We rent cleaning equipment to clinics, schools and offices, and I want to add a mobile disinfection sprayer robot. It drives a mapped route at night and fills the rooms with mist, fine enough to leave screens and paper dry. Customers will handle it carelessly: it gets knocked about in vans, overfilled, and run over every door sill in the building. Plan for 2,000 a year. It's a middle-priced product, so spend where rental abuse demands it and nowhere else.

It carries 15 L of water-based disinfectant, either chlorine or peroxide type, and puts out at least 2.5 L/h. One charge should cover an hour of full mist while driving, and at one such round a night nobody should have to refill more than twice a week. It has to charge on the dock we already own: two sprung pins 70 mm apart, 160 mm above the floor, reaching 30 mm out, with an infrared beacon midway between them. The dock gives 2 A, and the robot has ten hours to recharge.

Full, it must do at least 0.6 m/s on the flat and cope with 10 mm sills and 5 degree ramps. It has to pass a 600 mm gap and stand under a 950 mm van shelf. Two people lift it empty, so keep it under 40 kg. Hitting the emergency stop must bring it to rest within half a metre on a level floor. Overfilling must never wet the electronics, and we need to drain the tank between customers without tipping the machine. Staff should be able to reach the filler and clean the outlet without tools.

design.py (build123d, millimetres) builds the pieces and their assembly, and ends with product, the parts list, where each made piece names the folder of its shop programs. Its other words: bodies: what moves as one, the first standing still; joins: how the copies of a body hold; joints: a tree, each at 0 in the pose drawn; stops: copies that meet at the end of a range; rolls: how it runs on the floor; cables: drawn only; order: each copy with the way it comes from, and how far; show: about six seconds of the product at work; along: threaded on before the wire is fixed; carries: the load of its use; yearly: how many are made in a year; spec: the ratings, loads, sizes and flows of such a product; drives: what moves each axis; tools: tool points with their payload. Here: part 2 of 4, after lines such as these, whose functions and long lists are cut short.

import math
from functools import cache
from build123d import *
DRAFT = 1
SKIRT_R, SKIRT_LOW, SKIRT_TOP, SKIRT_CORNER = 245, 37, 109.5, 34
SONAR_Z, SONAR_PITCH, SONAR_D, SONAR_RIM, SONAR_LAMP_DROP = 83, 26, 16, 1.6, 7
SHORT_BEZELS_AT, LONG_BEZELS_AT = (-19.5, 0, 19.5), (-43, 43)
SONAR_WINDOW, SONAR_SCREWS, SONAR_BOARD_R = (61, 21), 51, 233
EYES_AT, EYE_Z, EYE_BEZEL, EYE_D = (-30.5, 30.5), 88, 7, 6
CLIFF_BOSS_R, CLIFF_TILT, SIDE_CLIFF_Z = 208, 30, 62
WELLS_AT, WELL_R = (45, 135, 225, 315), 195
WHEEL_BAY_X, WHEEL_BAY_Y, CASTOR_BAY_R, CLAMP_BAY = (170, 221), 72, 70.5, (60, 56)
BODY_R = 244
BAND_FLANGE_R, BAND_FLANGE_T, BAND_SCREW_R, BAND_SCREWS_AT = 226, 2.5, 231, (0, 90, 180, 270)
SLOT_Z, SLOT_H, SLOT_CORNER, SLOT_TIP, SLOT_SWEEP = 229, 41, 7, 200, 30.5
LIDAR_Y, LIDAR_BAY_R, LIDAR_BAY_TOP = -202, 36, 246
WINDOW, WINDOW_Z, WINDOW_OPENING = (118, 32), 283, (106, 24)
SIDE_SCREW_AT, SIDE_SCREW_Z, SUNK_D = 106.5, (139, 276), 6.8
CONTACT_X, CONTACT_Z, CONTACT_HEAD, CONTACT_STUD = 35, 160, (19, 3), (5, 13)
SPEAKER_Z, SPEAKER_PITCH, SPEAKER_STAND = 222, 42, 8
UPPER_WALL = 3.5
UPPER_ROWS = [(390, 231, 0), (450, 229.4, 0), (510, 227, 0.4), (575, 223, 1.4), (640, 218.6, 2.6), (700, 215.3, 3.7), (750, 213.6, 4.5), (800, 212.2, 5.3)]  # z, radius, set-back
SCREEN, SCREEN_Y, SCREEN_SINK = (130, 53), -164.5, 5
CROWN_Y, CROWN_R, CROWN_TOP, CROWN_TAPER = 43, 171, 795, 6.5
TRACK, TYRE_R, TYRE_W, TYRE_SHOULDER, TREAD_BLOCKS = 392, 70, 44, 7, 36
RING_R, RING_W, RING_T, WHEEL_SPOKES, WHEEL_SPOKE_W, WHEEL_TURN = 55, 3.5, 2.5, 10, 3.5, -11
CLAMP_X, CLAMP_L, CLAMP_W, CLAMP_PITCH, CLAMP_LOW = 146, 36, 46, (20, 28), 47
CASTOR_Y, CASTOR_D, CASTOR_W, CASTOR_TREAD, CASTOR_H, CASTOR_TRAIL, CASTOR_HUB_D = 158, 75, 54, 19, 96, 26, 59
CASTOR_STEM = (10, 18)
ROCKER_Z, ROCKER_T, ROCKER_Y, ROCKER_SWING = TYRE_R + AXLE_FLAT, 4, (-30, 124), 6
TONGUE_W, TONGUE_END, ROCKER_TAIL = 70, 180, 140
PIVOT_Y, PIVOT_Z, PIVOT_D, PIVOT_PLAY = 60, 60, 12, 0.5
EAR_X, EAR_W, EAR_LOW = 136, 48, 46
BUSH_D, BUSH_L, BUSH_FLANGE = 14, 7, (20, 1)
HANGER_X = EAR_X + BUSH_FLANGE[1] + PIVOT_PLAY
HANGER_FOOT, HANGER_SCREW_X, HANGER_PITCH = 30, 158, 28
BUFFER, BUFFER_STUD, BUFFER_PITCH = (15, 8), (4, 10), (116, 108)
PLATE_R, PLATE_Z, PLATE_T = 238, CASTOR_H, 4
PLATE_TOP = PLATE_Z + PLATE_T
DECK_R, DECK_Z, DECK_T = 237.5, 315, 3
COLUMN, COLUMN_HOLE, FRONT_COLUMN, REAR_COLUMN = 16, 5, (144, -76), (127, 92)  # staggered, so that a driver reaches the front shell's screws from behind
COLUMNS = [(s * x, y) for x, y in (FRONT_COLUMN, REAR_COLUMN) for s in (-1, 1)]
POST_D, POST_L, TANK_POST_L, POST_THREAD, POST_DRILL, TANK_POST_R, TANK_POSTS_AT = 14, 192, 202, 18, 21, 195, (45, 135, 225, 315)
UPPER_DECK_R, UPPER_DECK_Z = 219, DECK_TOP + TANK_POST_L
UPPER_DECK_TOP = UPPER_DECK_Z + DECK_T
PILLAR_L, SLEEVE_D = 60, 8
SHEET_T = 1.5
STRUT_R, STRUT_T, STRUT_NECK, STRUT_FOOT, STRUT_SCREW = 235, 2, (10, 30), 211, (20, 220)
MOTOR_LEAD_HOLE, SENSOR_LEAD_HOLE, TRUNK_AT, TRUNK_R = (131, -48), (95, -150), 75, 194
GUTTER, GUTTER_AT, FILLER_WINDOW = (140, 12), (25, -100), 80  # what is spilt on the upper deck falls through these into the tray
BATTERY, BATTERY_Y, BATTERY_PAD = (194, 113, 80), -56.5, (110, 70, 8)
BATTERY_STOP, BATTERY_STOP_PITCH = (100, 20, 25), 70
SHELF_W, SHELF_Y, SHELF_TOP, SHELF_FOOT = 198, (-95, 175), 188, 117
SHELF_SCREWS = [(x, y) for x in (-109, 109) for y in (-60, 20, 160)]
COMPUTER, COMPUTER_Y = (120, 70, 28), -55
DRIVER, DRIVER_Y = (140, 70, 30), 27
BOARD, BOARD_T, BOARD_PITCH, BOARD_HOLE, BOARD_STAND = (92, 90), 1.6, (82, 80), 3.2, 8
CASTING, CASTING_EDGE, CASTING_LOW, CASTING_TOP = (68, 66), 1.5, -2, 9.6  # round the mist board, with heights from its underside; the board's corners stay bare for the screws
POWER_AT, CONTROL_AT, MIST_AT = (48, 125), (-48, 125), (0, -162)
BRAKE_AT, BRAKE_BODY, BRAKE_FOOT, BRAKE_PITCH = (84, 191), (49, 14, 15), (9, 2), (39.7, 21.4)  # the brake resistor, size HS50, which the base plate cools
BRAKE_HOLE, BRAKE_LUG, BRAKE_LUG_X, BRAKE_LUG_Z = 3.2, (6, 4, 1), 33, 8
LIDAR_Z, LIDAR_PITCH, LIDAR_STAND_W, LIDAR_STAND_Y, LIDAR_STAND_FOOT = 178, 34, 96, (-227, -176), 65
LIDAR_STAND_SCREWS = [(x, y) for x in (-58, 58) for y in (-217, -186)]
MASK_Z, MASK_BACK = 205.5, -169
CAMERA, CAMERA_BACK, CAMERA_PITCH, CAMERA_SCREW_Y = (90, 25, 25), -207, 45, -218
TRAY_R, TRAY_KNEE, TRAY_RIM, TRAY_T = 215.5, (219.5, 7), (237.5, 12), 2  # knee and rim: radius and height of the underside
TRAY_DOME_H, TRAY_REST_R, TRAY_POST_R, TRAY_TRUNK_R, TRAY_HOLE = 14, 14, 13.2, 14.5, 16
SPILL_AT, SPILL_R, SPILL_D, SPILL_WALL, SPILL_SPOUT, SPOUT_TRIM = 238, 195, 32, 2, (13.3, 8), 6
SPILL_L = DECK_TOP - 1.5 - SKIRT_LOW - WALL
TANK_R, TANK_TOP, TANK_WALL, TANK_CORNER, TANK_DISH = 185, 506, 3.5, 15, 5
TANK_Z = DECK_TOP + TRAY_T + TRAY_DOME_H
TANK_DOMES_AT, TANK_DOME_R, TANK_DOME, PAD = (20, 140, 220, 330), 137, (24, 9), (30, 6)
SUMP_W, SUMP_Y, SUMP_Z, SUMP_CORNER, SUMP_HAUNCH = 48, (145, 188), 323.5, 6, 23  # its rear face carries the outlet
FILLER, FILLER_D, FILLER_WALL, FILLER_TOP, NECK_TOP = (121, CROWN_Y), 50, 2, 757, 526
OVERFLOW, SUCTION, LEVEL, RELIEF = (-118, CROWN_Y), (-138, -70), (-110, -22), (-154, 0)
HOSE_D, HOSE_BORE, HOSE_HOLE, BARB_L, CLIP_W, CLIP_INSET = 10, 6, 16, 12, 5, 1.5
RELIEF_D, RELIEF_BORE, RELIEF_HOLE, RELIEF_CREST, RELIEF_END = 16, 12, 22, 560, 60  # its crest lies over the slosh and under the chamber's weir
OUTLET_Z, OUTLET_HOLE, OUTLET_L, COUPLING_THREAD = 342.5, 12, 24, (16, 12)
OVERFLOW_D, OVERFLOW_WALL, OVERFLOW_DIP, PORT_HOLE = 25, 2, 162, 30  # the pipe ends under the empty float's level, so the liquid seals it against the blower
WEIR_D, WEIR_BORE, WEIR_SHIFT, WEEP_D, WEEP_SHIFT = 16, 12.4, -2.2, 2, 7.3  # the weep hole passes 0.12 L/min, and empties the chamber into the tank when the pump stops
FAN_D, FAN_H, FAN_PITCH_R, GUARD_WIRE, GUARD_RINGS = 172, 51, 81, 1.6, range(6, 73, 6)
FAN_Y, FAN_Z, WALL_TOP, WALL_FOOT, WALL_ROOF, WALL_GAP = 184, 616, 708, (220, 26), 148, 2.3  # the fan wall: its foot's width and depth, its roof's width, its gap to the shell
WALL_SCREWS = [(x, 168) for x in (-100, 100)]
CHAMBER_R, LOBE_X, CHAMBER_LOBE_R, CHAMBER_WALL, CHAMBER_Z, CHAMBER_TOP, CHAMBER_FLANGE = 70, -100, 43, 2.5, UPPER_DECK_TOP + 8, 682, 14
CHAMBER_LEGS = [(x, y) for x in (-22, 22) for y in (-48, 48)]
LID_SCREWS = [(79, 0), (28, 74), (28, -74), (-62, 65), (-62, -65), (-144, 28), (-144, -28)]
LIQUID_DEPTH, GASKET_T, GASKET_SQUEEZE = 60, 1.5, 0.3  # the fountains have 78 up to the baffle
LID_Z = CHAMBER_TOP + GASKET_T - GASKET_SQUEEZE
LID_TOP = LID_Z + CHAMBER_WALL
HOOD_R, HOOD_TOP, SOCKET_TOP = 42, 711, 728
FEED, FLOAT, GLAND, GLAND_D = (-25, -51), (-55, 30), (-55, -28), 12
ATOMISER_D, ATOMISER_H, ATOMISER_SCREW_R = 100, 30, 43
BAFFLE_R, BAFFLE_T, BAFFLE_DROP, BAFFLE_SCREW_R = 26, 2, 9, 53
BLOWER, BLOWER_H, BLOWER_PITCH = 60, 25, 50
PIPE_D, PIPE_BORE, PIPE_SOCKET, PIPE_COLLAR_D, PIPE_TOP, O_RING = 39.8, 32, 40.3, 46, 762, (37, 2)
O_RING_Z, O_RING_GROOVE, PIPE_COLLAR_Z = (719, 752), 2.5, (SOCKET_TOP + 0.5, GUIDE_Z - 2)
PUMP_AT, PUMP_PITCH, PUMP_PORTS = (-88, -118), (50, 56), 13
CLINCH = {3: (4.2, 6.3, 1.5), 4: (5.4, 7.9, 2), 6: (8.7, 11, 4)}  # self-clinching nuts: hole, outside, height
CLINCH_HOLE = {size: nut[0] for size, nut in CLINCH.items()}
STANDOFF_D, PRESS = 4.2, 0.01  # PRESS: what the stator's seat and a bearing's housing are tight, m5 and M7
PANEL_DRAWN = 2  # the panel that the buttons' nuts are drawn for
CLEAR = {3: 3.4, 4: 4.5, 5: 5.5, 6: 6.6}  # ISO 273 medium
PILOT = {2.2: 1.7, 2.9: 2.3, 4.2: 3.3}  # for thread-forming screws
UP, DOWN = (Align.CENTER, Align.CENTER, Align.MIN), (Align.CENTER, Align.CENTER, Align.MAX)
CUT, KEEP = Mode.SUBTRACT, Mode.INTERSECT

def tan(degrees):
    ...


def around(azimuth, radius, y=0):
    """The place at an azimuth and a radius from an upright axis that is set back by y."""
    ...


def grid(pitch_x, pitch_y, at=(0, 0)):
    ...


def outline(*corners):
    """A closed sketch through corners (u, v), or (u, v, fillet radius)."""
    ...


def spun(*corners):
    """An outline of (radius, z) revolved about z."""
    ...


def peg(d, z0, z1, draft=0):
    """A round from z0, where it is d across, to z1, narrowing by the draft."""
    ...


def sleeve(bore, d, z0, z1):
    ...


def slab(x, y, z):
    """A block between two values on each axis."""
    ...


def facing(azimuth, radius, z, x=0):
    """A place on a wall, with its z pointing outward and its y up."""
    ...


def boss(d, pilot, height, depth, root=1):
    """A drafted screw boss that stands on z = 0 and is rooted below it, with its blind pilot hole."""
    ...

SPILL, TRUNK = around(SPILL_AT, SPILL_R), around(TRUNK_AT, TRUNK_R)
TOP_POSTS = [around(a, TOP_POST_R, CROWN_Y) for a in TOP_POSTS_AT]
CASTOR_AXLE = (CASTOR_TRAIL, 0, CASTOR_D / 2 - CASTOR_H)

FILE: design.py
def make_castor_wheel():
    """Its z points outward from the castor's middle."""
    inner, outer, r = CASTOR_W / 2 - CASTOR_TREAD, CASTOR_W / 2, CASTOR_HUB_D / 2
    return spun((4.1, inner), (r, inner), (r, outer - 0.8), (13.5, outer - 0.3), (13, outer - 0.8), (12.5, outer - 0.3), (0, outer), (0, outer - 3.8), (4.1, outer - 3.8))


def make_castor_tread():
    inner, outer = CASTOR_W / 2 - CASTOR_TREAD, CASTOR_W / 2
    return spun((CASTOR_HUB_D / 2, inner), (CASTOR_D / 2, inner, 4), (CASTOR_D / 2, outer, 4), (CASTOR_HUB_D / 2, outer))


# ---------------------------------------------------------------- rocker
def folded(path, thickness):
    """The section of a sheet bent square, with an inside radius of its thickness, along a path that is its middle line."""
    ways = [(Vector(*b) - Vector(*a)).normalized() for a, b in zip(path, path[1:])]
    sides = []
    for side in (1, -1):
        across = [Vector(-w.Y, w.X) * (side * thickness / 2) for w in ways]
        corners = [tuple(Vector(*path[0]) + across[0])[:2]]
        for k in range(1, len(ways)):
            inside = ways[k - 1].cross(ways[k]).Z * side > 0
            corners.append((*tuple(Vector(*path[k]) + across[k - 1] + across[k])[:2], thickness * (1 if inside else 2)))
        sides.append(corners + [tuple(Vector(*path[-1]) + across[-1])[:2]])
    return outline(*sides[0], *sides[1][::-1])


def top_hat(width, foot, low, top, thickness):
    leg, sole, roof = (width - thickness) / 2, low + thickness / 2, top - thickness / 2
    return folded([(-foot, sole), (-leg, sole), (-leg, roof), (leg, roof), (leg, sole), (foot, sole)], thickness)


CLAMP_SCREWS = [at for s in (1, -1) for at in grid(*CLAMP_PITCH, (s * CLAMP_X, 0))]
HANGER_SCREWS = grid(2 * HANGER_SCREW_X, HANGER_PITCH, (0, PIVOT_Y))
BUFFERS = grid(*BUFFER_PITCH, (0, PIVOT_Y))


def make_rocker():
    """A plate with a wing for each axle, two ears turned down for the pivot, and a tongue that steps up over the rear castor."""
    (front, back), level, wing, waist = ROCKER_Y, ROCKER_Z + ROCKER_T / 2, CLAMP_X + CLAMP_L / 2, EAR_X - 2 * ROCKER_T
    ear, riser, seat = EAR_X - ROCKER_T / 2, back + 1.5 * ROCKER_T, CASTOR_H + ROCKER_T / 2
    half = [(wing, front, 4), (wing, -front, 4), (waist, -front, 3), (waist, PIVOT_Y + EAR_W / 2), (ROCKER_TAIL / 2, back)]
    with BuildPart() as rocker:
        with BuildSketch(Plane.XY.offset(ROCKER_Z)):
            add(outline(*half, *[(-x, *rest) for x, *rest in half[::-1]]))
        extrude(amount=ROCKER_T)
        with BuildSketch(Plane.XZ.offset(-PIVOT_Y)):
            add(folded([(-ear, EAR_LOW), (-ear, level), (ear, level), (ear, EAR_LOW)], ROCKER_T))
        extrude(amount=EAR_W / 2, both=True)
        with BuildSketch(Plane.YZ):
            add(folded([(PIVOT_Y, level), (riser, level), (riser, seat), (TONGUE_END, seat)], ROCKER_T))
        extrude(amount=TONGUE_W / 2, both=True)
        with Locations(Location((0, PIVOT_Y, PIVOT_Z), (0, 90, 0))):
            Cylinder(BUSH_D / 2, 2 * EAR_X, mode=CUT)
        with BuildSketch(Plane.XY.offset(ROCKER_Z)):
            for places, d in ((CLAMP_SCREWS, CLINCH_HOLE[6]), ([(0, CASTOR_Y)], CASTOR_STEM[0] + 0.5)):
                with Locations(*places):
                    Circle(d / 2)
        extrude(amount=PLATE_TOP, mode=CUT)
    return rocker.part


def make_rocker_hanger():
    """The left one, about the pivot's y; turned round, it serves the right."""
    web, foot = HANGER_X + ROCKER_T / 2, PLATE_Z - ROCKER_T / 2
    with BuildPart() as hanger:
        with BuildSketch(Plane.XZ):
            add(folded([(web, EAR_LOW + 2), (web, foot), (HANGER_X + HANGER_FOOT, foot)], ROCKER_T))
        extrude(amount=EAR_W / 2, both=True)
        with Locations(Location((web, 0, PIVOT_Z), (0, 90, 0)), *[Pos(HANGER_SCREW_X, s * HANGER_PITCH / 2, foot) for s in (1, -1)]):
            Cylinder(CLEAR[6] / 2, ROCKER_T, mode=CUT)
    return hanger.part


def make_pivot_bar():
    with BuildPart() as bar:
        Cylinder(PIVOT_D / 2, 2 * HANGER_X, align=UP)
        add(post_holes(2 * HANGER_X), mode=CUT)
    return bar.part


def make_pivot_bush():
    """Its flange bears at z = 0."""
    bore, seat, (flange, high) = PIVOT_D / 2 + 0.05, BUSH_D / 2 + 0.02, BUSH_FLANGE
    return spun((bore, -high), (flange / 2, -high), (flange / 2, 0), (seat, 0), (seat, BUSH_L - high - 0.5), (seat - 0.3, BUSH_L - high), (bore, BUSH_L - high))


def make_rocker_buffer():
    """It bears upward at z = 0."""
    (d, high), (stud, length) = BUFFER, BUFFER_STUD
    return spun((0, length), (stud / 2 - 0.5, length), (stud / 2, length - 0.5), (stud / 2, 0), (d / 2, 0), (d / 2, -high, 1), (0, -high))


# ---------------------------------------------------------------- frame
def turned_by(azimuth, x, radius):
    """A place at a radius along an azimuth, and x across it."""
    return tuple((Rot(0, 0, azimuth) * Pos(x, -radius)).position)[:2]


STRUT_SCREWS = [turned_by(s * SIDE_SCREW_AT, s * STRUT_SCREW[0], STRUT_SCREW[1]) for s in (1, -1)]
STOP_SCREWS = grid(BATTERY_STOP_PITCH, BATTERY[1] + 25, (0, BATTERY_Y))
TANK_POSTS = [around(a, TANK_POST_R) for a in TANK_POSTS_AT]
CAMERA_SCREWS = [(x, CAMERA_SCREW_Y) for x in (-36, 36)]
FAN_SCREWS = [around(a, FAN_PITCH_R) for a in (45, 135, 225, 315)]
LEG_SCREWS = [(x, y + CROWN_Y) for x, y in CHAMBER_LEGS]
PLATE_GROMMETS = [(s * x, y) for x, y in (MOTOR_LEAD_HOLE, SENSOR_LEAD_HOLE) for s in (1, -1)]
PLATE_TAPPED = [*[around(a, WELL_R) for a in WELLS_AT], *BUFFERS, *SHELF_SCREWS, *LIDAR_STAND_SCREWS, *STOP_SCREWS]
BRAKE_SCREWS = grid(*BRAKE_PITCH, BRAKE_AT)[1:3]
BAND_SCREWS = [around(a, BAND_SCREW_R) for a in BAND_SCREWS_AT]
PUMP_SCREWS = grid(*PUMP_PITCH, PUMP_AT)
DECK_NUTS = BAND_SCREWS + CAMERA_SCREWS


def make_base_plate():
    with BuildPart() as plate:
        with BuildSketch():
            Circle(PLATE_R)
            with Locations((WHEEL_BAY_X[0] + 50, 0), (-WHEEL_BAY_X[0] - 50, 0)):
                RectangleRounded(100, 2 * WHEEL_BAY_Y - 2, 4, mode=CUT)
            with Locations((0, (ROCKER_Y[1] + TONGUE_END) / 2)):
                RectangleRounded(TONGUE_W + 8, TONGUE_END - ROCKER_Y[1] + 16, 4, mode=CUT)
            holes = [(PLATE_TAPPED, 4), (BRAKE_SCREWS, 3), (COLUMNS, CLEAR[6]), (STRUT_SCREWS, CLEAR[4]), (HANGER_SCREWS, CLINCH_HOLE[6]), ([(0, -CASTOR_Y)], CASTOR_STEM[0] + 0.5),
                     (PLATE_GROMMETS, 20), ([SPILL], SPILL_D + 0.8)]
            for places, d in holes:
                with Locations(*places):
                    Circle(d / 2, mode=CUT)
        extrude(amount=PLATE_T)
    return plate.part


def make_tank_deck():
    """The roof of the dry bay."""
    with BuildPart() as deck:
        with BuildSketch():
            Circle(DECK_R)
            holes = [(DECK_NUTS, CLINCH_HOLE[4]), (COLUMNS + TANK_POSTS, CLEAR[6]), (STRUT_SCREWS, CLEAR[4]), ([TRUNK], 20), ([SPILL], SPILL_D + 0.8)]
            for places, d in holes:
                with Locations(*places):
                    Circle(d / 2, mode=CUT)
        extrude(amount=DECK_T)
    return deck.part


def make_upper_deck():
    with BuildPart() as deck:
        with BuildSketch():
            Circle(UPPER_DECK_R)
            with Locations(GUTTER_AT):
                SlotOverall(*GUTTER, mode=CUT)
            holes = [(PUMP_SCREWS, CLINCH_HOLE[4]), (WALL_SCREWS, CLEAR[4]), (TANK_POSTS + TOP_POSTS, CLEAR[6]), (LEG_SCREWS, CLEAR[3]), ([FILLER], FILLER_WINDOW), ([OVERFLOW], OVERFLOW_D + 4),
                     ([SUCTION, LEVEL], HOSE_HOLE), ([RELIEF, SPILL], RELIEF_D + 4), ([TRUNK], 20), (grid(*BOARD_PITCH, MIST_AT), STANDOFF_D)]
            for places, d in holes:
                with Locations(*places):
                    Circle(d / 2, mode=CUT)
        extrude(amount=DECK_T)
    return deck.part


def post_holes(length):
    """An M6 thread in each end."""
    hole = spun((0, -1), (3, -1), (3, POST_THREAD), (2.5, POST_THREAD), (2.5, POST_DRILL), (0, POST_DRILL + 1.5))
    return [hole, Pos(0, 0, length) * Rot(180, 0, 0) * hole]


def make_column():
    with BuildPart() as column:
        Box(COLUMN, COLUMN, DECK_Z - PLATE_TOP, align=UP)
        add(post_holes(DECK_Z - PLATE_TOP), mode=CUT)
        with Locations(Location((0, 0, SLOT_Z - PLATE_TOP), (90, 0, 0))):
            Cylinder(COLUMN_HOLE / 2, COLUMN, mode=CUT)
    return column.part


def make_post(length=POST_L):
    with BuildPart() as post:
        Cylinder(POST_D / 2, length, align=UP)
        add(post_holes(length), mode=CUT)
    return post.part


def make_tank_post():
    return make_post(TANK_POST_L)


def make_side_strut():
    """Stands at the front, about its middle height; turned over, it serves the other side."""
    half, web = (DECK_Z - PLATE_TOP) / 2, STRUT_T / 2 - STRUT_R
    ears = [(0, s * (SIDE_SCREW_Z[1] - SIDE_SCREW_Z[0]) / 2) for s in (1, -1)]
    with BuildPart() as strut:
        with BuildSketch(Plane.YZ.offset(STRUT_NECK[0])):
            sole = half - STRUT_T / 2
            add(folded([(-STRUT_FOOT, sole), (web, sole), (web, -sole), (-STRUT_FOOT, -sole)], STRUT_T))
        extrude(amount=STRUT_NECK[1] - STRUT_NECK[0])
        with BuildSketch(Plane.XZ.offset(STRUT_R)):
            add(outline((STRUT_NECK[0], ears[0][1] + 20), (-8, ears[0][1] + 8, 4), (-8, ears[1][1] - 8, 4), (STRUT_NECK[0], ears[1][1] - 20)))
            with Locations(*ears):
                Circle(STANDOFF_D / 2, mode=CUT)
        extrude(amount=-STRUT_T)
        add(Pos(STRUT_SCREW[0], -STRUT_SCREW[1]) * peg(CLINCH_HOLE[4], -half, half), mode=CUT)
    return strut.part


DRIVER_SCREWS = grid(DRIVER[0] + 12, DRIVER[1] - 20, (0, DRIVER_Y))
COMPUTER_SCREWS = grid(COMPUTER[0] + 12, COMPUTER[1] - 20, (0, COMPUTER_Y))
BOARD_POSTS = grid(*BOARD_PITCH, POWER_AT) + grid(*BOARD_PITCH, CONTROL_AT)


def make_shelf():
    """Carries the electrics, and holds the battery down."""
    with BuildPart() as shelf:
        with BuildSketch(Plane.XZ.offset(-SHELF_Y[1])):
            add(top_hat(SHELF_W + 2, SHELF_FOOT, PLATE_TOP, SHELF_TOP, SHEET_T))
        extrude(amount=SHELF_Y[1] - SHELF_Y[0])
        with BuildSketch(Plane.YZ):
            with Locations((45, 142), (125, 142)):
                RectangleRounded(64, 52, 10)
        extrude(amount=SHELF_W, both=True, mode=CUT)
        with BuildSketch(Plane.XY.offset(PLATE_TOP)):
            for places, d in ((SHELF_SCREWS, CLEAR[4]), (DRIVER_SCREWS + COMPUTER_SCREWS, CLINCH_HOLE[3]), (BOARD_POSTS, STANDOFF_D)):
                with Locations(*places):
                    Circle(d / 2)
        extrude(amount=SHELF_TOP, mode=CUT)
    return shelf.part


def make_battery_stop():
    """Its upright bears at y = 0, and its foot points to -y."""
    length, foot, height = BATTERY_STOP
    with BuildPart() as stop:
        with BuildSketch(Plane.YZ):
            add(folded([(-foot, SHEET_T / 2), (-SHEET_T / 2, SHEET_T / 2), (-SHEET_T / 2, height)], SHEET_T))
        extrude(amount=length / 2, both=True)
        with Locations((-BATTERY_STOP_PITCH / 2, -12), (BATTERY_STOP_PITCH / 2, -12)):
            Cylinder(CLEAR[4] / 2, 6, mode=CUT)
    return stop.part


def make_lidar_stand():
    with BuildPart() as stand:
        with BuildSketch(Plane.XZ.offset(-LIDAR_STAND_Y[1])):
            add(top_hat(LIDAR_STAND_W, LIDAR_STAND_FOOT, PLATE_TOP, LIDAR_Z, SHEET_T))
        extrude(amount=LIDAR_STAND_Y[1] - LIDAR_STAND_Y[0])
        with BuildSketch(Plane.XY.offset(PLATE_TOP)):
            for places, d in ((LIDAR_STAND_SCREWS, CLEAR[4]), (grid(LIDAR_PITCH, LIDAR_PITCH, (0, LIDAR_Y)), CLEAR[3])):
                with Locations(*places):
                    Circle(d / 2)
        extrude(amount=LIDAR_Z, mode=CUT)
    return stand.part


def make_lidar_mask():
    """Closes the lidar's bay in the slot."""
    half, back = LIDAR_BAY_R - 1, MASK_BACK - LIDAR_Y
    with BuildPart() as mask:
        with BuildSketch(Plane.YZ):
            add(folded([(-half, SHEET_T / 2), (back, SHEET_T / 2), (back, LIDAR_BAY_TOP - MASK_Z + 2)], SHEET_T))
        extrude(amount=half, both=True)
        with BuildSketch():
            add(outline((-half, -half, half - 1), (half, -half, half - 1), (half, 50), (-half, 50)))
            Circle(24.4, mode=CUT)
        extrude(amount=60, mode=KEEP)
    return mask.part


def make_camera_bracket():
    back, roof = CAMERA_BACK + SHEET_T / 2, DECK_Z - SHEET_T / 2
    with BuildPart() as bracket:
        with BuildSketch(Plane.YZ):
            add(folded([(CAMERA_SCREW_Y - 8, roof), (back, roof), (back, WINDOW_Z - 10)], SHEET_T))
        extrude(amount=CAMERA[0] / 2, both=True)
        with Locations(*[(*at, DECK_Z) for at in CAMERA_SCREWS]):
            Cylinder(CLEAR[4] / 2, 6, mode=CUT)
        with Locations(*[facing(0, -CAMERA_BACK, WINDOW_Z, x) for x in (-CAMERA_PITCH / 2, CAMERA_PITCH / 2)]):
            Cylinder(CLEAR[3] / 2, 6, mode=CUT)
    return bracket.part


def shell_inside(z):
    """The radius and the set-back of the upper shell's inside at a height."""
    (z0, *low), (z1, *high) = next(pair for pair in zip(UPPER_ROWS, UPPER_ROWS[1:]) if pair[1][0] >= z)
    radius, back = [a + (b - a) * (z - z0) / (z1 - z0) for a, b in zip(low, high)]
    return radius - UPPER_WALL, back


def make_fan_wall():
    """Carries the fan, and with its roof shuts off a box behind it, so that the fan draws on the shell's intake alone."""
    web, foot, roof, back = FAN_Y + DECK_T / 2, UPPER_DECK_TOP + DECK_T / 2, WALL_TOP - DECK_T / 2, FAN_Y + DECK_T
    edge = [(round(math.sqrt((radius - WALL_GAP) ** 2 - (back - y) ** 2), 1), z) for z in (UPPER_DECK_TOP + 2 * DECK_T, WALL_TOP - 2 * DECK_T) for radius, y in [shell_inside(z)]]
    radius, y = shell_inside(WALL_TOP)
    with BuildPart() as wall:
        with BuildSketch(Plane.YZ):
            add(folded([(web, FAN_Z), (web, roof), (BODY_R, roof)], DECK_T))
        extrude(amount=WALL_ROOF / 2, both=True)
        add(Pos(0, round(y, 1)) * peg(2 * round(radius - WALL_GAP, 1), UPPER_DECK_TOP, WALL_TOP), mode=KEEP)
        with BuildSketch(Plane.YZ):
            add(folded([(FAN_Y - WALL_FOOT[1], foot), (web, foot), (web, edge[0][1] + 10)], DECK_T))
        extrude(amount=WALL_FOOT[0] / 2, both=True)
        with BuildSketch(Plane.XZ.offset(-FAN_Y)):
            add(outline(*edge, *[(-x, z) for x, z in edge[::-1]]))
        extrude(amount=-DECK_T)
        with BuildSketch(Plane.XZ.offset(-FAN_Y)):
            with Locations((0, FAN_Z)):
                Circle(FAN_PITCH_R - 7)
                with Locations(*FAN_SCREWS):
                    Circle(CLINCH_HOLE[4] / 2)
        extrude(amount=-DECK_T, mode=CUT)
        with Locations(*[(*at, foot) for at in WALL_SCREWS]):
            Cylinder(CLINCH_HOLE[4] / 2, DECK_T, mode=CUT)
    return wall.part


# ---------------------------------------------------------------- wet system
TRAY_DOMES = [(COLUMNS, TRAY_REST_R), (TANK_POSTS, TRAY_POST_R), ([TRUNK], TRAY_TRUNK_R)]
TRAY_TOP = TRAY_DOME_H + TRAY_T


def tray_body(inset, top):
    """The tray's outside, or what lies an inset within it. Its brim reaches out under the upper shell; four domes carry the tank, five stand round the posts and the trunk; a spout dips into the spill pipe."""
    (knee, rise), (rim, height), (spout, depth) = TRAY_KNEE, TRAY_RIM, SPILL_SPOUT
    brim = [(knee - 0.71 * inset, rise + 0.84 * inset, 2 + inset), (rim - 0.81 * inset, height + 0.81 * inset, 2.5 - inset), (rim - inset + (top - height) * tan(3), top)]
    with BuildPart() as body:
        add(spun((0, inset), (TRAY_R - 0.58 * inset, inset, 4 - inset), *brim, (0, top)))
        for places, radius in TRAY_DOMES:
            root, crest = radius + 0.8 * inset, radius - 3 + 0.8 * inset
            with Locations(*places):
                add(spun((0, inset - 1), (root + 3, inset - 1), (root + 3, inset), (root, inset, 3 - inset), (crest, TRAY_DOME_H + inset, 2 + inset), (0, TRAY_DOME_H + inset)), mode=CUT)
        with Locations(SPILL):
            add(spun((0, inset - depth - SPOUT_TRIM), (spout - 1 - inset, inset - depth - SPOUT_TRIM, 3 - inset), (spout - inset, inset, 1 + inset), (spout + 3, inset), (spout + 3, inset + 1), (0, inset + 1)))
    return body.part


TRAY_HOLES = [*TANK_POSTS, TRUNK]


def make_drip_tray():
    with BuildPart() as tray:
        add(tray_body(0, TRAY_TOP))
        add(tray_body(TRAY_T, TRAY_TOP + 6), mode=CUT)
        split(bisect_by=Plane.XY.offset(-SPILL_SPOUT[1]))  # the spout is trimmed open
        with Locations(*TRAY_HOLES):
            add(peg(TRAY_HOLE, TRAY_DOME_H - 1, TRAY_TOP + 1), mode=CUT)
    return tray.part


def make_spill_pipe():
    """Leads the tray's drain and the relief hose through the dry bay to the floor."""
    return sleeve(SPILL_D - 2 * SPILL_WALL, SPILL_D, 0, SPILL_L)


TANK_HOLES = [(FILLER, FILLER_D - 12), (OVERFLOW, PORT_HOLE), (LEVEL, PORT_HOLE), (SUCTION, HOSE_HOLE), (RELIEF, RELIEF_HOLE)]
OUTLET_SEAT = facing(180, SUMP_Y[1] + (OUTLET_Z - SUMP_Z) * tan(DRAFT), OUTLET_Z) * Rot(DRAFT, 0, 0)


def tank_sump(inset):
    """A pocket under the tank's floor, whose flat back widens up to the parting."""
    low, middle = SUMP_Z + inset, (TANK_Z + TANK_TOP) / 2
    with BuildPart() as sump:
        for z, grow in ((low, 0), (middle, (middle - low) * tan(DRAFT)), (middle + 25 - inset, -8)):
            with BuildSketch(Plane.XY.offset(z)), Locations((0, sum(SUMP_Y) / 2)):
                RectangleRounded(SUMP_W + 2 * (grow - inset), SUMP_Y[1] - SUMP_Y[0] + 2 * (grow - inset), SUMP_CORNER + 2 - inset)
        loft(ruled=True)
        fillet(sump.edges().group_by(Axis.Z)[0], SUMP_CORNER - inset)
        for z, grow in ((SUMP_Z + SUMP_CORNER, -0.5), (TANK_Z + 7, 11)):  # a haunch eases its front and sides into the floor
            with BuildSketch(Plane.XY.offset(z + inset * tan(22.5))), Locations((0, SUMP_Y[0] + SUMP_HAUNCH / 2)):
                RectangleRounded(SUMP_W + 2 * (grow - inset), SUMP_HAUNCH + 2 * (grow - inset), SUMP_CORNER + 2 + grow - inset)
        loft(ruled=True)
    return sump.part


def tank_body(inset):
    """The tank's outside, or what lies an inset within it."""
    low, top, middle = TANK_Z + inset, TANK_TOP - inset, (TANK_Z + TANK_TOP) / 2
    side, neck = TANK_R - inset - (top - middle) * tan(DRAFT), FILLER_D / 2 - FILLER_WALL - inset
    radius, height = TANK_DOME
    with BuildPart() as body:
        add(spun((0, low + TANK_DISH), (70, low + TANK_DISH, 20), (90, low, 20), (side, low, TANK_CORNER - inset), (TANK_R - inset, middle, 200),
                 (side, top, TANK_CORNER - inset), (90, top, 20), (70, top - TANK_DISH, 20), (0, top - TANK_DISH)))
        with Locations(*[around(a, TANK_DOME_R) for a in TANK_DOMES_AT]):
            add(spun((0, top - 1), (radius + 7, top - 1), (radius + 7, top), (radius + 3 - 0.78 * inset, top, 2 + inset), (radius - 0.78 * inset, top + height, 7 - inset), (0, top + height)))
        with Locations(FILLER):
            add(spun((0, top - 1), (neck + 8, top - 1), (neck + 8, top), (neck, top, inset + 0.1), (neck - 0.2, NECK_TOP - inset), (0, NECK_TOP - inset)))
        add(tank_sump(inset))
    return body.part


def make_tank():
    with BuildPart() as tank:
        add(tank_body(0))
        add(tank_body(TANK_WALL), mode=CUT)
        for at, d in TANK_HOLES:
            add(Pos(*at) * peg(d, TANK_TOP - 8, NECK_TOP + 1), mode=CUT)
        add(OUTLET_SEAT * peg(OUTLET_HOLE, 1, -TANK_WALL - 1), mode=CUT)
    return tank.part

def barb(root, way):
    """The corners of a barb for the hose, from its root on z to its tip."""
    r = HOSE_BORE / 2
    return [(r + 0.3, root), (r + 0.3, root + way * (BARB_L - 5)), (r + 0.7, root + way * (BARB_L - 5)), (r - 0.3, root + way * BARB_L), (2, root + way * BARB_L)]


def make_tank_outlet():
    """Its flange is spin-welded to the tank's sump at z = 0; the drain coupling screws into its end."""
    pilot, (d, depth) = OUTLET_HOLE / 2 - 0.05, COUPLING_THREAD
    return spun((4.5, -TANK_WALL), (pilot, -TANK_WALL), (pilot, 0), (12, 0), (12, 3), (11, 3), (11, OUTLET_L), (d / 2, OUTLET_L), (d / 2, OUTLET_L - depth - 1), (4.5, OUTLET_L - depth - 1))


def make_hose_clip():
    """A spring band, as it sits on a hose whose end lies at z = 0."""
    with BuildPart() as band:
        add(sleeve(HOSE_D - 0.4, HOSE_D + 1, CLIP_INSET, CLIP_INSET + CLIP_W))
        with Locations((0, 0, CLIP_INSET)), PolarLocations(HOSE_D / 2 + 2, 2, 65, 100):
            Box(4, 0.7, CLIP_W, align=UP)
    return band.part


def make_tank_pad():
    with BuildPart() as pad:
        Cylinder(PAD[0] / 2, PAD[1], align=UP)
    return pad.part


def make_filler_pipe():
    return sleeve(FILLER_D - 2 * FILLER_WALL, FILLER_D, 0, FILLER_TOP - TANK_TOP)


def make_filler_cap():
    """A soft, vented push-in plug with a finger grip; its flange bears at z = 0."""
    r = FILLER_D / 2 - FILLER_WALL
    with BuildPart() as cap:
        add(spun((0, -12), (r - 0.8, -12), (r + 0.2, -9), (r + 0.4, 0), (r + 3.8, 0), (r + 3.7, 1.8), (r - 1.7, 1.8), (r - 2.2, -10.2), (0, -10.2)))
        with BuildSketch(Plane.YZ):
            add(outline((-1, -11), (1, -11), (0.7, 1.8), (-0.7, 1.8)))
        extrude(amount=r - 1.2, both=True)
        with Locations((0, 10, -11)):
            Cylinder(1, 4, mode=CUT)
    return cap.part


def pear(grow):
    """The chamber's outline at its rim: a round well for the atomiser, and a lobe for blower and overflow."""
    big, small = CHAMBER_R + grow, CHAMBER_LOBE_R + grow
    sine = (CHAMBER_R - CHAMBER_LOBE_R) / -LOBE_X
    a, b = [(x - r * sine, r * math.sqrt(1 - sine ** 2)) for x, r in ((0, big), (LOBE_X, small))]
    with BuildSketch() as sketch:
        with BuildLine():
            ThreePointArc((a[0], -a[1]), (big, 0), a)
            Line(a, b)
            ThreePointArc(b, (LOBE_X - small, 0), (b[0], -b[1]))
            Line((b[0], -b[1]), (a[0], -a[1]))
        make_face()
    return sketch.sketch


def pear_prism(grow, z0, z1, draft=DRAFT):
    """That outline, grown, at z0, and narrowing by the draft toward z1."""
    with BuildPart() as prism:
        with BuildSketch(Plane.XY.offset(z0)):
            add(pear(grow))
        extrude(amount=z1 - z0, taper=draft)
    return prism.part


CHAMBER_FLOOR = CHAMBER_Z + CHAMBER_WALL
WEIR, WEIR_AT, WEEP_AT = CHAMBER_FLOOR + LIQUID_DEPTH, (OVERFLOW[0] + WEIR_SHIFT, 0), (OVERFLOW[0] + WEEP_SHIFT, 0)
ATOMISER_SCREWS = [around(a, ATOMISER_SCREW_R) for a in (90, 205, 335)]
BAFFLE_SCREWS = [around(a, BAFFLE_SCREW_R) for a in (30, 150, 270)]


def make_mist_chamber():
    spigot, under = OVERFLOW_D - 2 * OVERFLOW_WALL, CHAMBER_TOP - CHAMBER_WALL
    with BuildPart() as chamber:
        add(pear_prism(0, CHAMBER_TOP, CHAMBER_Z))
        fillet(chamber.edges().group_by(Axis.Z)[0], 4)
        add(pear_prism(CHAMBER_FLANGE, CHAMBER_TOP, under))
        with Locations(*[(*at, under) for at in LID_SCREWS]):
            add(peg(6.4, 1, -7, DRAFT))
        with Locations(*[(*at, CHAMBER_Z) for at in ATOMISER_SCREWS]):
            add(peg(6.4, 1, -6.5, DRAFT))
        with Locations(*[Pos(*at, CHAMBER_Z) * Rot(180, 0, 0) for at in CHAMBER_LEGS]):
            add(boss(6.4, PILOT[2.9], CHAMBER_Z - UPPER_DECK_TOP, 8))
        with Locations(*[(*at, CHAMBER_Z) for at in CHAMBER_LEGS]):
            add(peg(PILOT[2.9] - 0.08, -1, 0.5), mode=CUT)
        add(pear_prism(-CHAMBER_WALL, CHAMBER_TOP, CHAMBER_FLOOR), mode=CUT)
        with Locations((OVERFLOW[0], 0)):
            add(spun((0, CHAMBER_Z - 14), (spigot / 2 - 0.3, CHAMBER_Z - 14), (spigot / 2 + 0.03, CHAMBER_Z + 1), (0, CHAMBER_Z + 1)))
            add(peg(spigot - 3.2, CHAMBER_Z - 15, CHAMBER_Z, 0.55), mode=CUT)
        with Locations(WEIR_AT):
            add(peg(WEIR_D, CHAMBER_FLOOR - 1, WEIR, 0.6))
            add(peg(WEIR_BORE, CHAMBER_Z - 1, WEIR + 1, 0.55), mode=CUT)
        with Locations(WEEP_AT):
            add(peg(WEEP_D, CHAMBER_Z - 1, CHAMBER_FLOOR + 1), mode=CUT)
        with Locations(*LID_SCREWS):
            add(peg(PILOT[2.9], CHAMBER_TOP + 1, CHAMBER_TOP - 8), mode=CUT)
        with Locations(*ATOMISER_SCREWS):
            add(peg(PILOT[2.9], CHAMBER_FLOOR + 1, CHAMBER_FLOOR - 7.2), mode=CUT)
    return chamber.part


def make_lid_gasket():
    with BuildPart() as gasket:
        with BuildSketch():
            add(pear(CHAMBER_FLANGE))
            add(pear(-CHAMBER_WALL + 0.5), mode=CUT)
            with Locations(*LID_SCREWS):
                Circle(CLEAR[3] / 2, mode=CUT)
        extrude(amount=GASKET_T)
    return gasket.part


def hood_room():
    """The inside of the hood, up to the step on which the mist pipe stands."""
    return spun((0, LID_Z - 1), (HOOD_R + 0.8, LID_Z - 1), (PIPE_BORE / 2 + 2, HOOD_TOP - CHAMBER_WALL), (PIPE_BORE / 2, HOOD_TOP - CHAMBER_WALL), (PIPE_BORE / 2 - 0.05, HOOD_TOP), (0, HOOD_TOP))


def make_chamber_lid():
    socket = PIPE_SOCKET / 2
    with BuildPart() as lid:
        add(pear_prism(CHAMBER_FLANGE, LID_Z, LID_TOP))
        add(spun((0, LID_TOP - 1), (HOOD_R + 2.4, LID_TOP - 1), (socket + 2.7, HOOD_TOP - 3), (socket + 2.3, SOCKET_TOP), (0, SOCKET_TOP)))
        add(hood_room(), mode=CUT)
        add(spun((0, HOOD_TOP), (socket - 0.1, HOOD_TOP), (socket + 0.08, SOCKET_TOP - 1.5), (socket + 0.9, SOCKET_TOP), (0, SOCKET_TOP)), mode=CUT)
        with Locations(*[(*at, LID_Z) for at in BAFFLE_SCREWS]):
            add(Rot(180, 0, 0) * boss(6.4, PILOT[2.9], BAFFLE_DROP, 8.5))
        with Locations(*[(*at, LID_Z) for at in grid(BLOWER_PITCH, BLOWER_PITCH, (LOBE_X, 0))]):
            add(peg(6.4, 1, -7, DRAFT))
            add(peg(PILOT[2.9], CHAMBER_WALL + 1, -5.5), mode=CUT)
        with Locations((*FEED, LID_TOP)):
            add(peg(HOSE_BORE + 1, -1, 11, DRAFT))
            add(peg(3.4, -CHAMBER_WALL - 1, 12, 0.6), mode=CUT)
        with BuildSketch(Plane.XY.offset(LID_Z)):
            for places, d in ((LID_SCREWS, CLEAR[3]), ([(LOBE_X, 0)], BLOWER - 6), ([FLOAT], 8.2), ([GLAND], GLAND_D + 0.2)):
                with Locations(*places):
                    Circle(d / 2)
        extrude(amount=CHAMBER_WALL, mode=CUT)
    return lid.part


def make_splash_baffle():
    with BuildPart() as baffle:
        with BuildSketch():
            Circle(BAFFLE_R)
            for at in BAFFLE_SCREWS:
                SlotCenterPoint((at[0] / 2, at[1] / 2), at, 11)
            with Locations(*BAFFLE_SCREWS):
                Circle(CLEAR[3] / 2, mode=CUT)
        extrude(amount=BAFFLE_T)
    return baffle.part


def make_mist_pipe():
    r, root, collar = PIPE_D / 2, O_RING[0] / 2, PIPE_COLLAR_Z
    groove = lambda z: [(radius, z + s * O_RING_GROOVE / 2) for radius, s in ((r, -1), (root, -1), (root, 1), (r, 1))]
    return spun((PIPE_BORE / 2, HOOD_TOP), (r - 0.6, HOOD_TOP), (r, HOOD_TOP + 1.5), *groove(O_RING_Z[0]), (r, collar[0]), (PIPE_COLLAR_D / 2, collar[0]), (PIPE_COLLAR_D / 2, collar[1]),
                (r, collar[1]), *groove(O_RING_Z[1]), (r, PIPE_TOP - 1.5), (r - 0.6, PIPE_TOP), (PIPE_BORE / 2, PIPE_TOP))


def make_overflow_pipe():
    return sleeve(OVERFLOW_D - 2 * OVERFLOW_WALL, OVERFLOW_D, 0, CHAMBER_Z - TANK_TOP + OVERFLOW_DIP)


def hose(radius, *points, d=HOSE_D, bore=HOSE_BORE):
    with BuildPart() as tube:
        with BuildLine() as path:
            FilletPolyline(*points, radius=radius)
        with BuildSketch(Plane(points[0], z_dir=Vector(points[1]) - Vector(points[0]))):
            Circle(d / 2)
            Circle(bore / 2, mode=CUT)
        sweep(path=path.wire())
    return tube.part


PUMP_TOP = UPPER_DECK_TOP + 42
PUMP_IN, PUMP_OUT = [(PUMP_AT[0] + s * PUMP_PORTS, PUMP_AT[1]) for s in (-1, 1)]


def make_suction_hose():
    return hose(25, (*PUMP_IN, PUMP_TOP), (*PUMP_IN, PUMP_TOP + 40), (*SUCTION, PUMP_TOP + 40), (*SUCTION, TANK_Z + TANK_WALL + 4))


def make_feed_hose():
    barb, top = (FEED[0], FEED[1] + CROWN_Y), LID_TOP + 34
    riser = (barb[0], barb[1] - 46)
    return hose(22, (*PUMP_OUT, PUMP_TOP), (*PUMP_OUT, PUMP_TOP + 32), (*riser, top - 60), (*riser, top), (*barb, top), (*barb, LID_TOP))


def make_relief_hose():
    """Vents the tank; if that is overfilled, it siphons the surplus down the spill pipe."""
    return hose(40, (*RELIEF, TANK_TOP - TANK_WALL - 3), (*RELIEF, RELIEF_CREST), (*SPILL, RELIEF_CREST), (*SPILL, RELIEF_END), d=RELIEF_D, bore=RELIEF_BORE)


def grommet(hole, bore, panel):
    """Pushed in from one side, until its tapered lip snaps out behind the panel, which lies from z = 0 down."""
    r = hole / 2
    return spun((bore / 2, 2), (r + 2.5, 2, 1), (r + 2.5, 0), (r, 0), (r, -panel), (r + 1.2, -panel), (r - 0.8, -panel - 3), (bore / 2, -panel - 3))


def make_cable_gland():
    """Its sealing ring bears at z = 0; it is drawn tightened on a 5 mm lead."""
    with BuildPart() as gland:
        add(spun((0, -7), (GLAND_D / 2 - 0.7, -7), (GLAND_D / 2, -6.3), (GLAND_D / 2, 0), (7.4, 0), (7.4, 1), (6.2, 1), (6.2, 13), (7.2, 13), (7.2, 21, 3), (0, 21)))
        for low, high in ((1, 5), (6, 13)):
            with BuildSketch(Plane.XY.offset(low)):
                RegularPolygon(7.5, 6, major_radius=False)
            extrude(amount=high - low)
        add(spun((0, -8), (3.9, -8), (3.9, 5), (2.5, 5), (2.5, 22), (0, 22)), mode=CUT)
    return gland.part


def make_o_ring():
    with BuildPart() as ring:
        Torus((O_RING[0] + O_RING[1]) / 2, O_RING[1] / 2)
    return ring.part


def make_pump():
    with BuildPart() as pump:
        with BuildSketch():
            RectangleRounded(PUMP_PITCH[0] + 12, PUMP_PITCH[1] + 12, 5)
            with Locations(*grid(*PUMP_PITCH)):
                Circle(CLEAR[4] / 2, mode=CUT)
        extrude(amount=2)
        add(slab((-22, 22), (-15, 15), (2, PUMP_TOP - UPPER_DECK_TOP)))
        with Locations(Location((0, -15, 21), (90, 0, 0))):
            Cylinder(17, 48, align=UP)
        with Locations(*[(s * PUMP_PORTS, 0, PUMP_TOP - UPPER_DECK_TOP) for s in (-1, 1)]):
            add(spun((2, 0), *barb(0, 1)))
            add(peg(4, -14, BARB_L), mode=CUT)
        add(slab((-PUMP_PORTS, PUMP_PORTS), (-2, 2), (26, 30)), mode=CUT)
    return pump.part


def make_atomiser():
    with BuildPart() as head:
        Cylinder(ATOMISER_D / 2, ATOMISER_H, align=UP)
        fillet(head.edges().sort_by(Axis.Z)[-1], 2)
        with Locations((0, 0, ATOMISER_H)), PolarLocations(24, 6):
            Cylinder(10, 3, align=DOWN, mode=CUT)
        with Locations(*ATOMISER_SCREWS):
            add(spun((0, -1), (CLEAR[3] / 2, -1), (CLEAR[3] / 2, 3), (5, 3), (5, ATOMISER_H + 1), (0, ATOMISER_H + 1)), mode=CUT)
    return head.part


def make_chamber_switch():
    """A stem float switch whose shoulder bears upward at z = 0; its float rides at the weir's height."""
    level = round(WEIR - LID_Z)
    return spun((0, 10), (4, 10), (4, 0), (7, 0), (7, -4), (3.5, -4), (3.5, level + 7), (8, level + 7, 1), (8, level - 9, 1), (3.5, level - 9), (3.5, level - 17), (0, level - 17))


def make_tank_switch():
    """A long switch with one float for full and one for empty, whose cap bears downward at z = 0."""
    low, bung = TANK_Z - TANK_TOP + 8, (PORT_HOLE - 5) / 2 + 0.1
    floats = [corner for z in (-11, low + 24) for corner in ((4, z), (9, z, 1), (9, z - 16, 1), (4, z - 16))]
    return spun((0, 6), (bung + 3, 6, 2), (bung + 3, 0), (bung, 0), (bung, -9), (4, -9), *floats, (4, low), (0, low))


def fan_frame(d, height, holes, hole, square):
    """It blows along its own z, past the struts that hold its motor. The square one is screwed by the flange on that side, the round one through ribs."""
    bore = (d - 3) / 2 if square else FAN_PITCH_R - 6
    with BuildPart() as frame:
        with BuildSketch():
            RectangleRounded(d, d, 4) if square else Circle(d / 2)
            Circle(bore, mode=CUT)
            with Locations(*holes):
                Circle(hole / 2, mode=CUT)
        extrude(amount=height)
        add(sleeve(2 * bore + 2.5, 2 * d, 4, height - 4), mode=CUT)
        with Locations(*holes):
            if square:
                add(peg(2 * hole, -1, height - 4), mode=CUT)
            else:
                add(sleeve(hole, 2 * hole + 1, 4, height - 4))
        add(spun((0, height), (0.23 * d, height), (0.23 * d, height - 3), (3, height - 3), (3, 6), (0, 6)))
        with Locations((0, 0, height - 1.5)), PolarLocations(bore / 2 + 0.4, 4):
            Box(bore, 4, 3)
    return frame.part


def fan_rotor(tip, hub, height, blades):
    """Turning right-handed about its own z, it blows along that axis."""
    with BuildPart() as blade:
        for radius, chord, pitch in ((hub - 3, 0.8 * hub, 50), (tip - 0.08 * tip, 0.62 * tip, 32)):
            with BuildSketch(Plane.YZ.offset(radius)):
                with Locations((0, height / 2 - 1.5)):
                    Rectangle(chord, 1.5, rotation=-pitch)
        loft()
    with BuildPart() as rotor:
        add(spun((0, 2), (hub, 2, 2), (hub, height - 3.5), (3.1, height - 3.5), (3.1, 5.8), (0, 5.8)))
        with PolarLocations(0, blades):
            add(blade.part)
    return rotor.part


def make_fan_frame():
    return fan_frame(FAN_D, FAN_H, FAN_SCREWS, CLEAR[4], False)


def make_fan_rotor():
    return fan_rotor(FAN_PITCH_R - 7.5, 38, FAN_H, 5)


def make_fan_guard():
    wire = GUARD_WIRE / 2
    with BuildPart() as guard:
        with Locations((0, 0, wire)), PolarLocations(FAN_PITCH_R / 2 + 0.5, 4, 45):
            Cylinder(wire - 0.05, FAN_PITCH_R - 7, rotation=(0, 90, 0))
        with PolarLocations(FAN_PITCH_R, 4, 45):
            add(sleeve(CLEAR[4], CLEAR[4] + 2 * GUARD_WIRE, 0, GUARD_WIRE))
        with Locations((0, 0, 2.5 * wire)):
            for radius in GUARD_RINGS:
                Torus(radius, wire)
    return guard.part


def make_blower_frame():
    return fan_frame(BLOWER, BLOWER_H, grid(BLOWER_PITCH, BLOWER_PITCH), CLEAR[3], True)


def make_blower_rotor():
    return fan_rotor(BLOWER / 2 - 2.5, 13.5, BLOWER_H, 7)


# ---------------------------------------------------------------- electrics
def make_board():
    with BuildPart() as board:
        with BuildSketch():
            Rectangle(*BOARD)
            with Locations(*grid(*BOARD_PITCH)):
                Circle(BOARD_HOLE / 2, mode=CUT)
        extrude(amount=BOARD_T)
    return board.part


def casting_layer(low, high):
    with BuildPart() as layer:
        with BuildSketch(Plane.XY.offset(low)):
            Rectangle(BOARD[0] + 2 * CASTING_EDGE, CASTING[1])
            Rectangle(CASTING[0], BOARD[1] + 2 * CASTING_EDGE)
        extrude(amount=high - low)
    return layer.part


def make_casting_floor():
    """Poured first; the mist board is laid on it."""
    return casting_layer(CASTING_LOW, 0)


def make_board_casting():
    """Poured over the mist board, and seals it and the roots of its leads."""
    with BuildPart() as casting:
        add(casting_layer(0, CASTING_TOP))
        add(make_board(), mode=CUT)
    return casting.part


def make_brake_resistor():
    """A housing with two feet on a diagonal, and a solder lug at each end."""
    with BuildPart() as resistor:
        Box(*BRAKE_BODY, align=UP)
        fillet(resistor.edges().filter_by(Axis.X).group_by(Axis.Z)[-1], 3)
        with Locations(*grid(*BRAKE_PITCH)[1:3]):
            Box(BRAKE_FOOT[0], BRAKE_PITCH[1] - BRAKE_BODY[1], BRAKE_FOOT[1], align=UP)
            Cylinder(BRAKE_HOLE / 2, BRAKE_FOOT[1], align=UP, mode=CUT)
        with Locations((0, 0, BRAKE_LUG_Z)):
            Cylinder(BRAKE_LUG[1] / 4, 2 * BRAKE_LUG_X - BRAKE_LUG[0] + 2, rotation=(0, 90, 0))
            with Locations((BRAKE_LUG_X, 0), (-BRAKE_LUG_X, 0)):
                Box(*BRAKE_LUG)
    return resistor.part


def make_battery():
    with BuildPart() as pack:
        Box(*BATTERY, align=UP)
        fillet(pack.edges().filter_by(Axis.Z), 6)
        add(slab((62, 78), (BATTERY[1] / 2, BATTERY[1] / 2 + 8), (38, 46)))  # XT60 socket
    return pack.part


def make_battery_pad():
    with BuildPart() as pad:
        with BuildSketch():
            RectangleRounded(*BATTERY_PAD[:2], 5)
        extrude(amount=BATTERY_PAD[2])
    return pad.part


def electronics_case(size, sockets):
    """A finned case with two screw flanges, and keyed sockets in its top at the given x."""
    length, width, height = size
    with BuildPart() as case:
        Box(length + 22, width, 2, align=UP)
        Box(length, width, height, align=UP)
        with Locations(*grid(length + 12, width - 20)):
            Cylinder(CLEAR[3] / 2, 6, mode=CUT)
        with Locations((0, -10, height)), GridLocations(0, 7, 1, 6):
            Box(length, 4, 5, align=DOWN, mode=CUT)
        with Locations(*[(x, width / 2 - 10, height) for x in sockets]):
            Box(14, 10, 6, align=UP)
    return case.part


DRIVER_SOCKETS, COMPUTER_SOCKETS = (-55, -20, 20, 55), (-50, -30, -10, 10, 30, 50)


def make_servo_driver():
    return electronics_case(DRIVER, DRIVER_SOCKETS)


def make_computer():
    with BuildPart() as computer:
        add(electronics_case(COMPUTER, COMPUTER_SOCKETS))
        with Locations((-50, -29, COMPUTER[2] - 6), (50, -29, COMPUTER[2] - 6)):
            add(peg(8, 0, 60, DRAFT))  # Wi-Fi and 4G aerials
    return computer.part


LIDAR_NECK_TOP = 223


def make_lidar_base():
    shoulder, neck = MASK_Z - LIDAR_Z, LIDAR_NECK_TOP - LIDAR_Z
    with BuildPart() as base:
        add(spun((0, 0), (30, 0), (30, shoulder), (24, shoulder), (24, neck, 1), (6, neck), (6, neck - 10), (0, neck - 10)))
        add(slab((-6, 6), (28, 34), (8, 14)))
        with Locations(*grid(LIDAR_PITCH, LIDAR_PITCH)):
            add(peg(3, -1, 7), mode=CUT)
    return base.part


def make_lidar_head():
    with BuildPart() as head:
        add(spun((0, -9.8), (5.9, -9.8), (5.9, 0.4), (21.5, 0.4), (21.5, 14, 1.5), (18.5, 14), (18, 20, 2), (0, 20)))
        with Locations(Location((-7, 21, 7), (90, 0, 0)), Location((7, 21, 7), (90, 0, 0))):
            Cylinder(4, 7, mode=CUT)
    return head.part


SONAR_REACH, CAMERA_REACH = SKIRT_R - SONAR_BOARD_R, BODY_R + CAMERA_BACK - CAMERA[2] + 0.2


def can(length):
    """The bright metal tube round a transducer or a lens."""
    return sleeve(SONAR_D - 2 * SONAR_RIM, SONAR_D, 0, length)


def can_core(length):
    return spun((0, 0), (SONAR_D / 2 - SONAR_RIM, 0), (SONAR_D / 2 - SONAR_RIM, length - 2), (0, length - 1))


def make_depth_camera():
    """Its back lies at z = 0 and it looks along z."""
    with BuildPart() as camera:
        with BuildSketch():
            SlotOverall(*CAMERA[:2])
        extrude(amount=CAMERA[2])
        with Locations((-SONAR_PITCH / 2, 0, CAMERA[2]), (SONAR_PITCH / 2, 0, CAMERA[2])):
            add(can_core(CAMERA_REACH))
        with Locations((-CAMERA_PITCH / 2, 0), (CAMERA_PITCH / 2, 0)):
            add(peg(3, -1, 7), mode=CUT)
    return camera.part


def make_sonar():
    """The face of its board lies at z = 0 and it looks along z."""
    with BuildPart() as sonar:
        with BuildSketch():
            RectangleRounded(SONAR_WINDOW[0] - 3.5, SONAR_WINDOW[1] - 2, 6)
            with Locations((-SONAR_SCREWS / 2, 0), (SONAR_SCREWS / 2, 0)):
                Circle(1.25, mode=CUT)
        extrude(amount=-1.6)
        add(slab((-6, 6), (-3, 3), (-5.6, -1.6)))
        with Locations((-SONAR_PITCH / 2, 0), (SONAR_PITCH / 2, 0)):
            add(can_core(SONAR_REACH))
        with Locations((0, -SONAR_LAMP_DROP)):
            add(spun((0, 0), (2, 0), (2, SONAR_REACH, 1.5), (0, SONAR_REACH)))
    return sonar.part


def make_cliff_sensor():
    """Its lug bears at z = 0, and it looks toward -y and down at the floor."""
    with BuildPart() as sensor:
        add(slab((-8, 8), (-20, -8), (-4, 7)))
        add(slab((-4, 4), (-8, 4), (0, 2)))
        Cylinder(CLEAR[3] / 2, 6, mode=CUT)
        with Locations(*[Location((x, -18, 3), (90 + CLIFF_TILT, 0, 0)) for x in (-3.2, 3.2)]):
            Cylinder(2.5, 7, align=UP)
    return sensor.part


def make_infrared_eye():
    """Its bezel bears at z = 0."""
    barrel = EYE_D / 2 - 0.05
    return spun((0, -12), (barrel, -12), (barrel, 0), (EYE_BEZEL / 2, 0), (EYE_BEZEL / 2, 0.5), (2, 0.5), (2, -0.5), (0, 0.3))


def make_screen():
    """Its glass lies at z = 0."""
    with BuildPart() as screen:
        with BuildSketch():
            RectangleRounded(SCREEN[0] + 4, SCREEN[1] + 4, 4)
        extrude(amount=-4)
        add(slab((30, 46), (8, 18), (-9, -4)))
    return screen.part


def make_speaker():
    """The face of its flange lies at z = 0, and it sounds along z."""
    with BuildPart() as speaker:
        with BuildSketch():
            RectangleRounded(52, 52, 5)
            with Locations(*grid(SPEAKER_PITCH, SPEAKER_PITCH)):
                Circle(CLEAR[3] / 2, mode=CUT)
        extrude(amount=-2)
        add(spun((0, -2), (24, -2), (15, -19), (20, -19), (20, -33), (0, -33)))
        add(spun((0, 1), (22, 1), (22, 0), (7, -9), (0, -6)), mode=CUT)
    return speaker.part


def make_charging_contact():
    """Its head bears at z = 0; the stud is M5."""
    (head, high), (stud, length) = CONTACT_HEAD, CONTACT_STUD
    return spun((0, high), (head / 2 - 0.5, high), (head / 2, high - 0.5), (head / 2, 0), (stud / 2, 0), (stud / 2, 0.6 - length), (stud / 2 - 0.6, -length), (0, -length))


def make_ring_terminal():
    with BuildPart() as terminal:
        Cylinder(5, 0.8, align=UP)
        add(slab((-2, 2), (-9, 0), (0, 0.8)))
        with Locations(Location((0, -8, 2.6), (90, 0, 0))):
            Cylinder(2.6, 10, align=UP)
        Cylinder(2.65, 4, mode=CUT)
    return terminal.part


def make_power_button():
    with BuildPart() as button:
        add(spun((0, 2.3), (7.2, 2.3), (7.2, 1.5), (7.6, 1.5), (7.6, 2), (10, 2), (11, 0), (9.5, 0), (9.5, -16), (8.5, -16), (8.5, -30), (0, -30)))
        with Locations((-4.75, 0, -30), (4.75, 0, -30)):
            Box(0.5, 2.8, 7, align=DOWN)
    return button.part


def make_button_nut():
    with BuildPart() as ring:
        with BuildSketch(Plane.XY.offset(-PANEL_DRAWN)):
            RegularPolygon(11, 6, major_radius=False)
            Circle(9.54, mode=CUT)
        extrude(amount=-3)
    return ring.part


def make_drain_coupling():
    """Its flange and sealing ring bear at z = 0."""
    d, length = COUPLING_THREAD
    return spun((3, 12), (7, 12), (7, 3), (11, 3), (11, 0), (d / 2, 0), (d / 2, 0.8 - length), (d / 2 - 0.8, -length), (3, -length))


def make_stop_body():
    return spun((0, 0), (6.7, 0), (6.7, 5), (10, 5, 1.2), (10, 0), (8, 0), (8, -9.5), (0, -9.5))


def make_stop_head():
    return spun((0, 27), (15, 27, 7), (15, 13, 1.5), (6.55, 13), (6.55, 4.2), (0, 4.2))


def make_stop_nut():
    with BuildPart() as ring:
        add(sleeve(16, 20, -PANEL_DRAWN - 4, -PANEL_DRAWN))
        with PolarLocations(10, 12):
            Cylinder(1, 20, mode=CUT)
    return ring.part


def make_stop_contacts():
    with BuildPart() as contacts:
        add(slab((-10, 10), (-10, 10), (-15.5, -9.5)))
        with Locations((0, 0, -15.5)), GridLocations(8.8, 0, 2, 1):
            Box(8.5, 17.8, 12.5, align=DOWN)
        with Locations((0, 0, -28)), GridLocations(8.8, 13.3, 2, 2):
            Box(2.8, 0.5, 6, align=DOWN)
    return contacts.part


# ---------------------------------------------------------------- standard fasteners
def screw(kind, d, length):
    """ISO 4762 cap, ISO 7380 button, ISO 10642 countersunk, or a pan-head thread-forming screw."""
    r, tip = d / 2, [(d / 2, 0.12 * d - length), (0.38 * d, -length), (0, -length)]
    rim, high = {"cap": ({4: 3.5, 6: 5}.get(d), d), "button": ({3: 2.85, 4: 3.8, 6: 5.25}.get(d), 0.55 * d), "sunk": (1.12 * d, 0), "tapping": (0.95 * d, 0.83 * d)}[kind]
    head = {"cap": lambda: [(rim - 0.1 * d, high), (rim, 0.9 * high), (rim, 0), (r, 0)],
            "button": lambda: [(0.4 * d, high), (0.9 * rim, 0.4 * high), (rim, 0.15 * high), (rim, 0), (r, 0)],
            "sunk": lambda: [(rim, 0), (r, r - rim)],
            "tapping": lambda: [(0.65 * rim, high), (rim, 0.58 * high), (rim, 0), (r, 0)]}[kind]()
    with BuildPart() as body:
        add(spun((0, high), *head, *([(r, 0.8 * d - length), (0.1 * d, -length), (0, -length)] if kind == "tapping" else tip)))
        with BuildSketch(Plane.XY.offset(high)):
            RegularPolygon(d * (0.42 if kind == "cap" else 0.32), 6, major_radius=False)
        extrude(amount=-0.4 * d, mode=CUT)
    return body.part


def nut(d, flats, height):
    with BuildPart() as body:
        with BuildSketch():
            RegularPolygon(flats / 2, 6, major_radius=False)
            Circle(d / 2, mode=CUT)
        extrude(amount=height)
    return body.part


def clinch_nut(size):
    shank, d, height = CLINCH[size]
    return spun((size / 2, -0.9), (shank / 2, -0.9), (shank / 2, 0), (d / 2, 0), (d / 2, height), (size / 2, height))


def make_pillar():
    with BuildPart() as pillar:
        add(nut(6, 10, PILLAR_L))
        add(spun((0, PILLAR_L - 12), (4, PILLAR_L - 12), (4, 0), (3, 0), (3, -9.4), (2.4, -10), (0, -10)))
    return pillar.part


# ---------------------------------------------------------------- places
FLIP = Rot(180, 0, 0)
SIDES = (1, -1)
AXLES = [Rot(0, 0, a) * Location(Plane((TRACK / 2, 0, TYRE_R), x_dir=(0, 1, 0), z_dir=(1, 0, 0))) for a in (0, 180)]
WHEELS = [axle * Rot(0, 0, WHEEL_TURN - 90) for axle in AXLES]
CASTORS = [Pos(0, -CASTOR_Y, CASTOR_H), Pos(0, CASTOR_Y, CASTOR_H) * Rot(0, 0, 90)]
CASTOR_WHEELS = [castor * Location(CASTOR_AXLE, (s * 90, 0, 0)) for castor in CASTORS for s in SIDES]
PIVOT = Pos(0, PIVOT_Y, PIVOT_Z) * Rot(0, 90, 0)
PIVOT_ENDS = [PIVOT, PIVOT * FLIP]
STRUTS = [Rot(0, 0, s * SIDE_SCREW_AT) * Pos(0, 0, (PLATE_TOP + DECK_Z) / 2) * Rot(0, 90 - 90 * s, 0) for s in SIDES]
SONARS_AT = SHORT_BEZELS_AT + LONG_BEZELS_AT
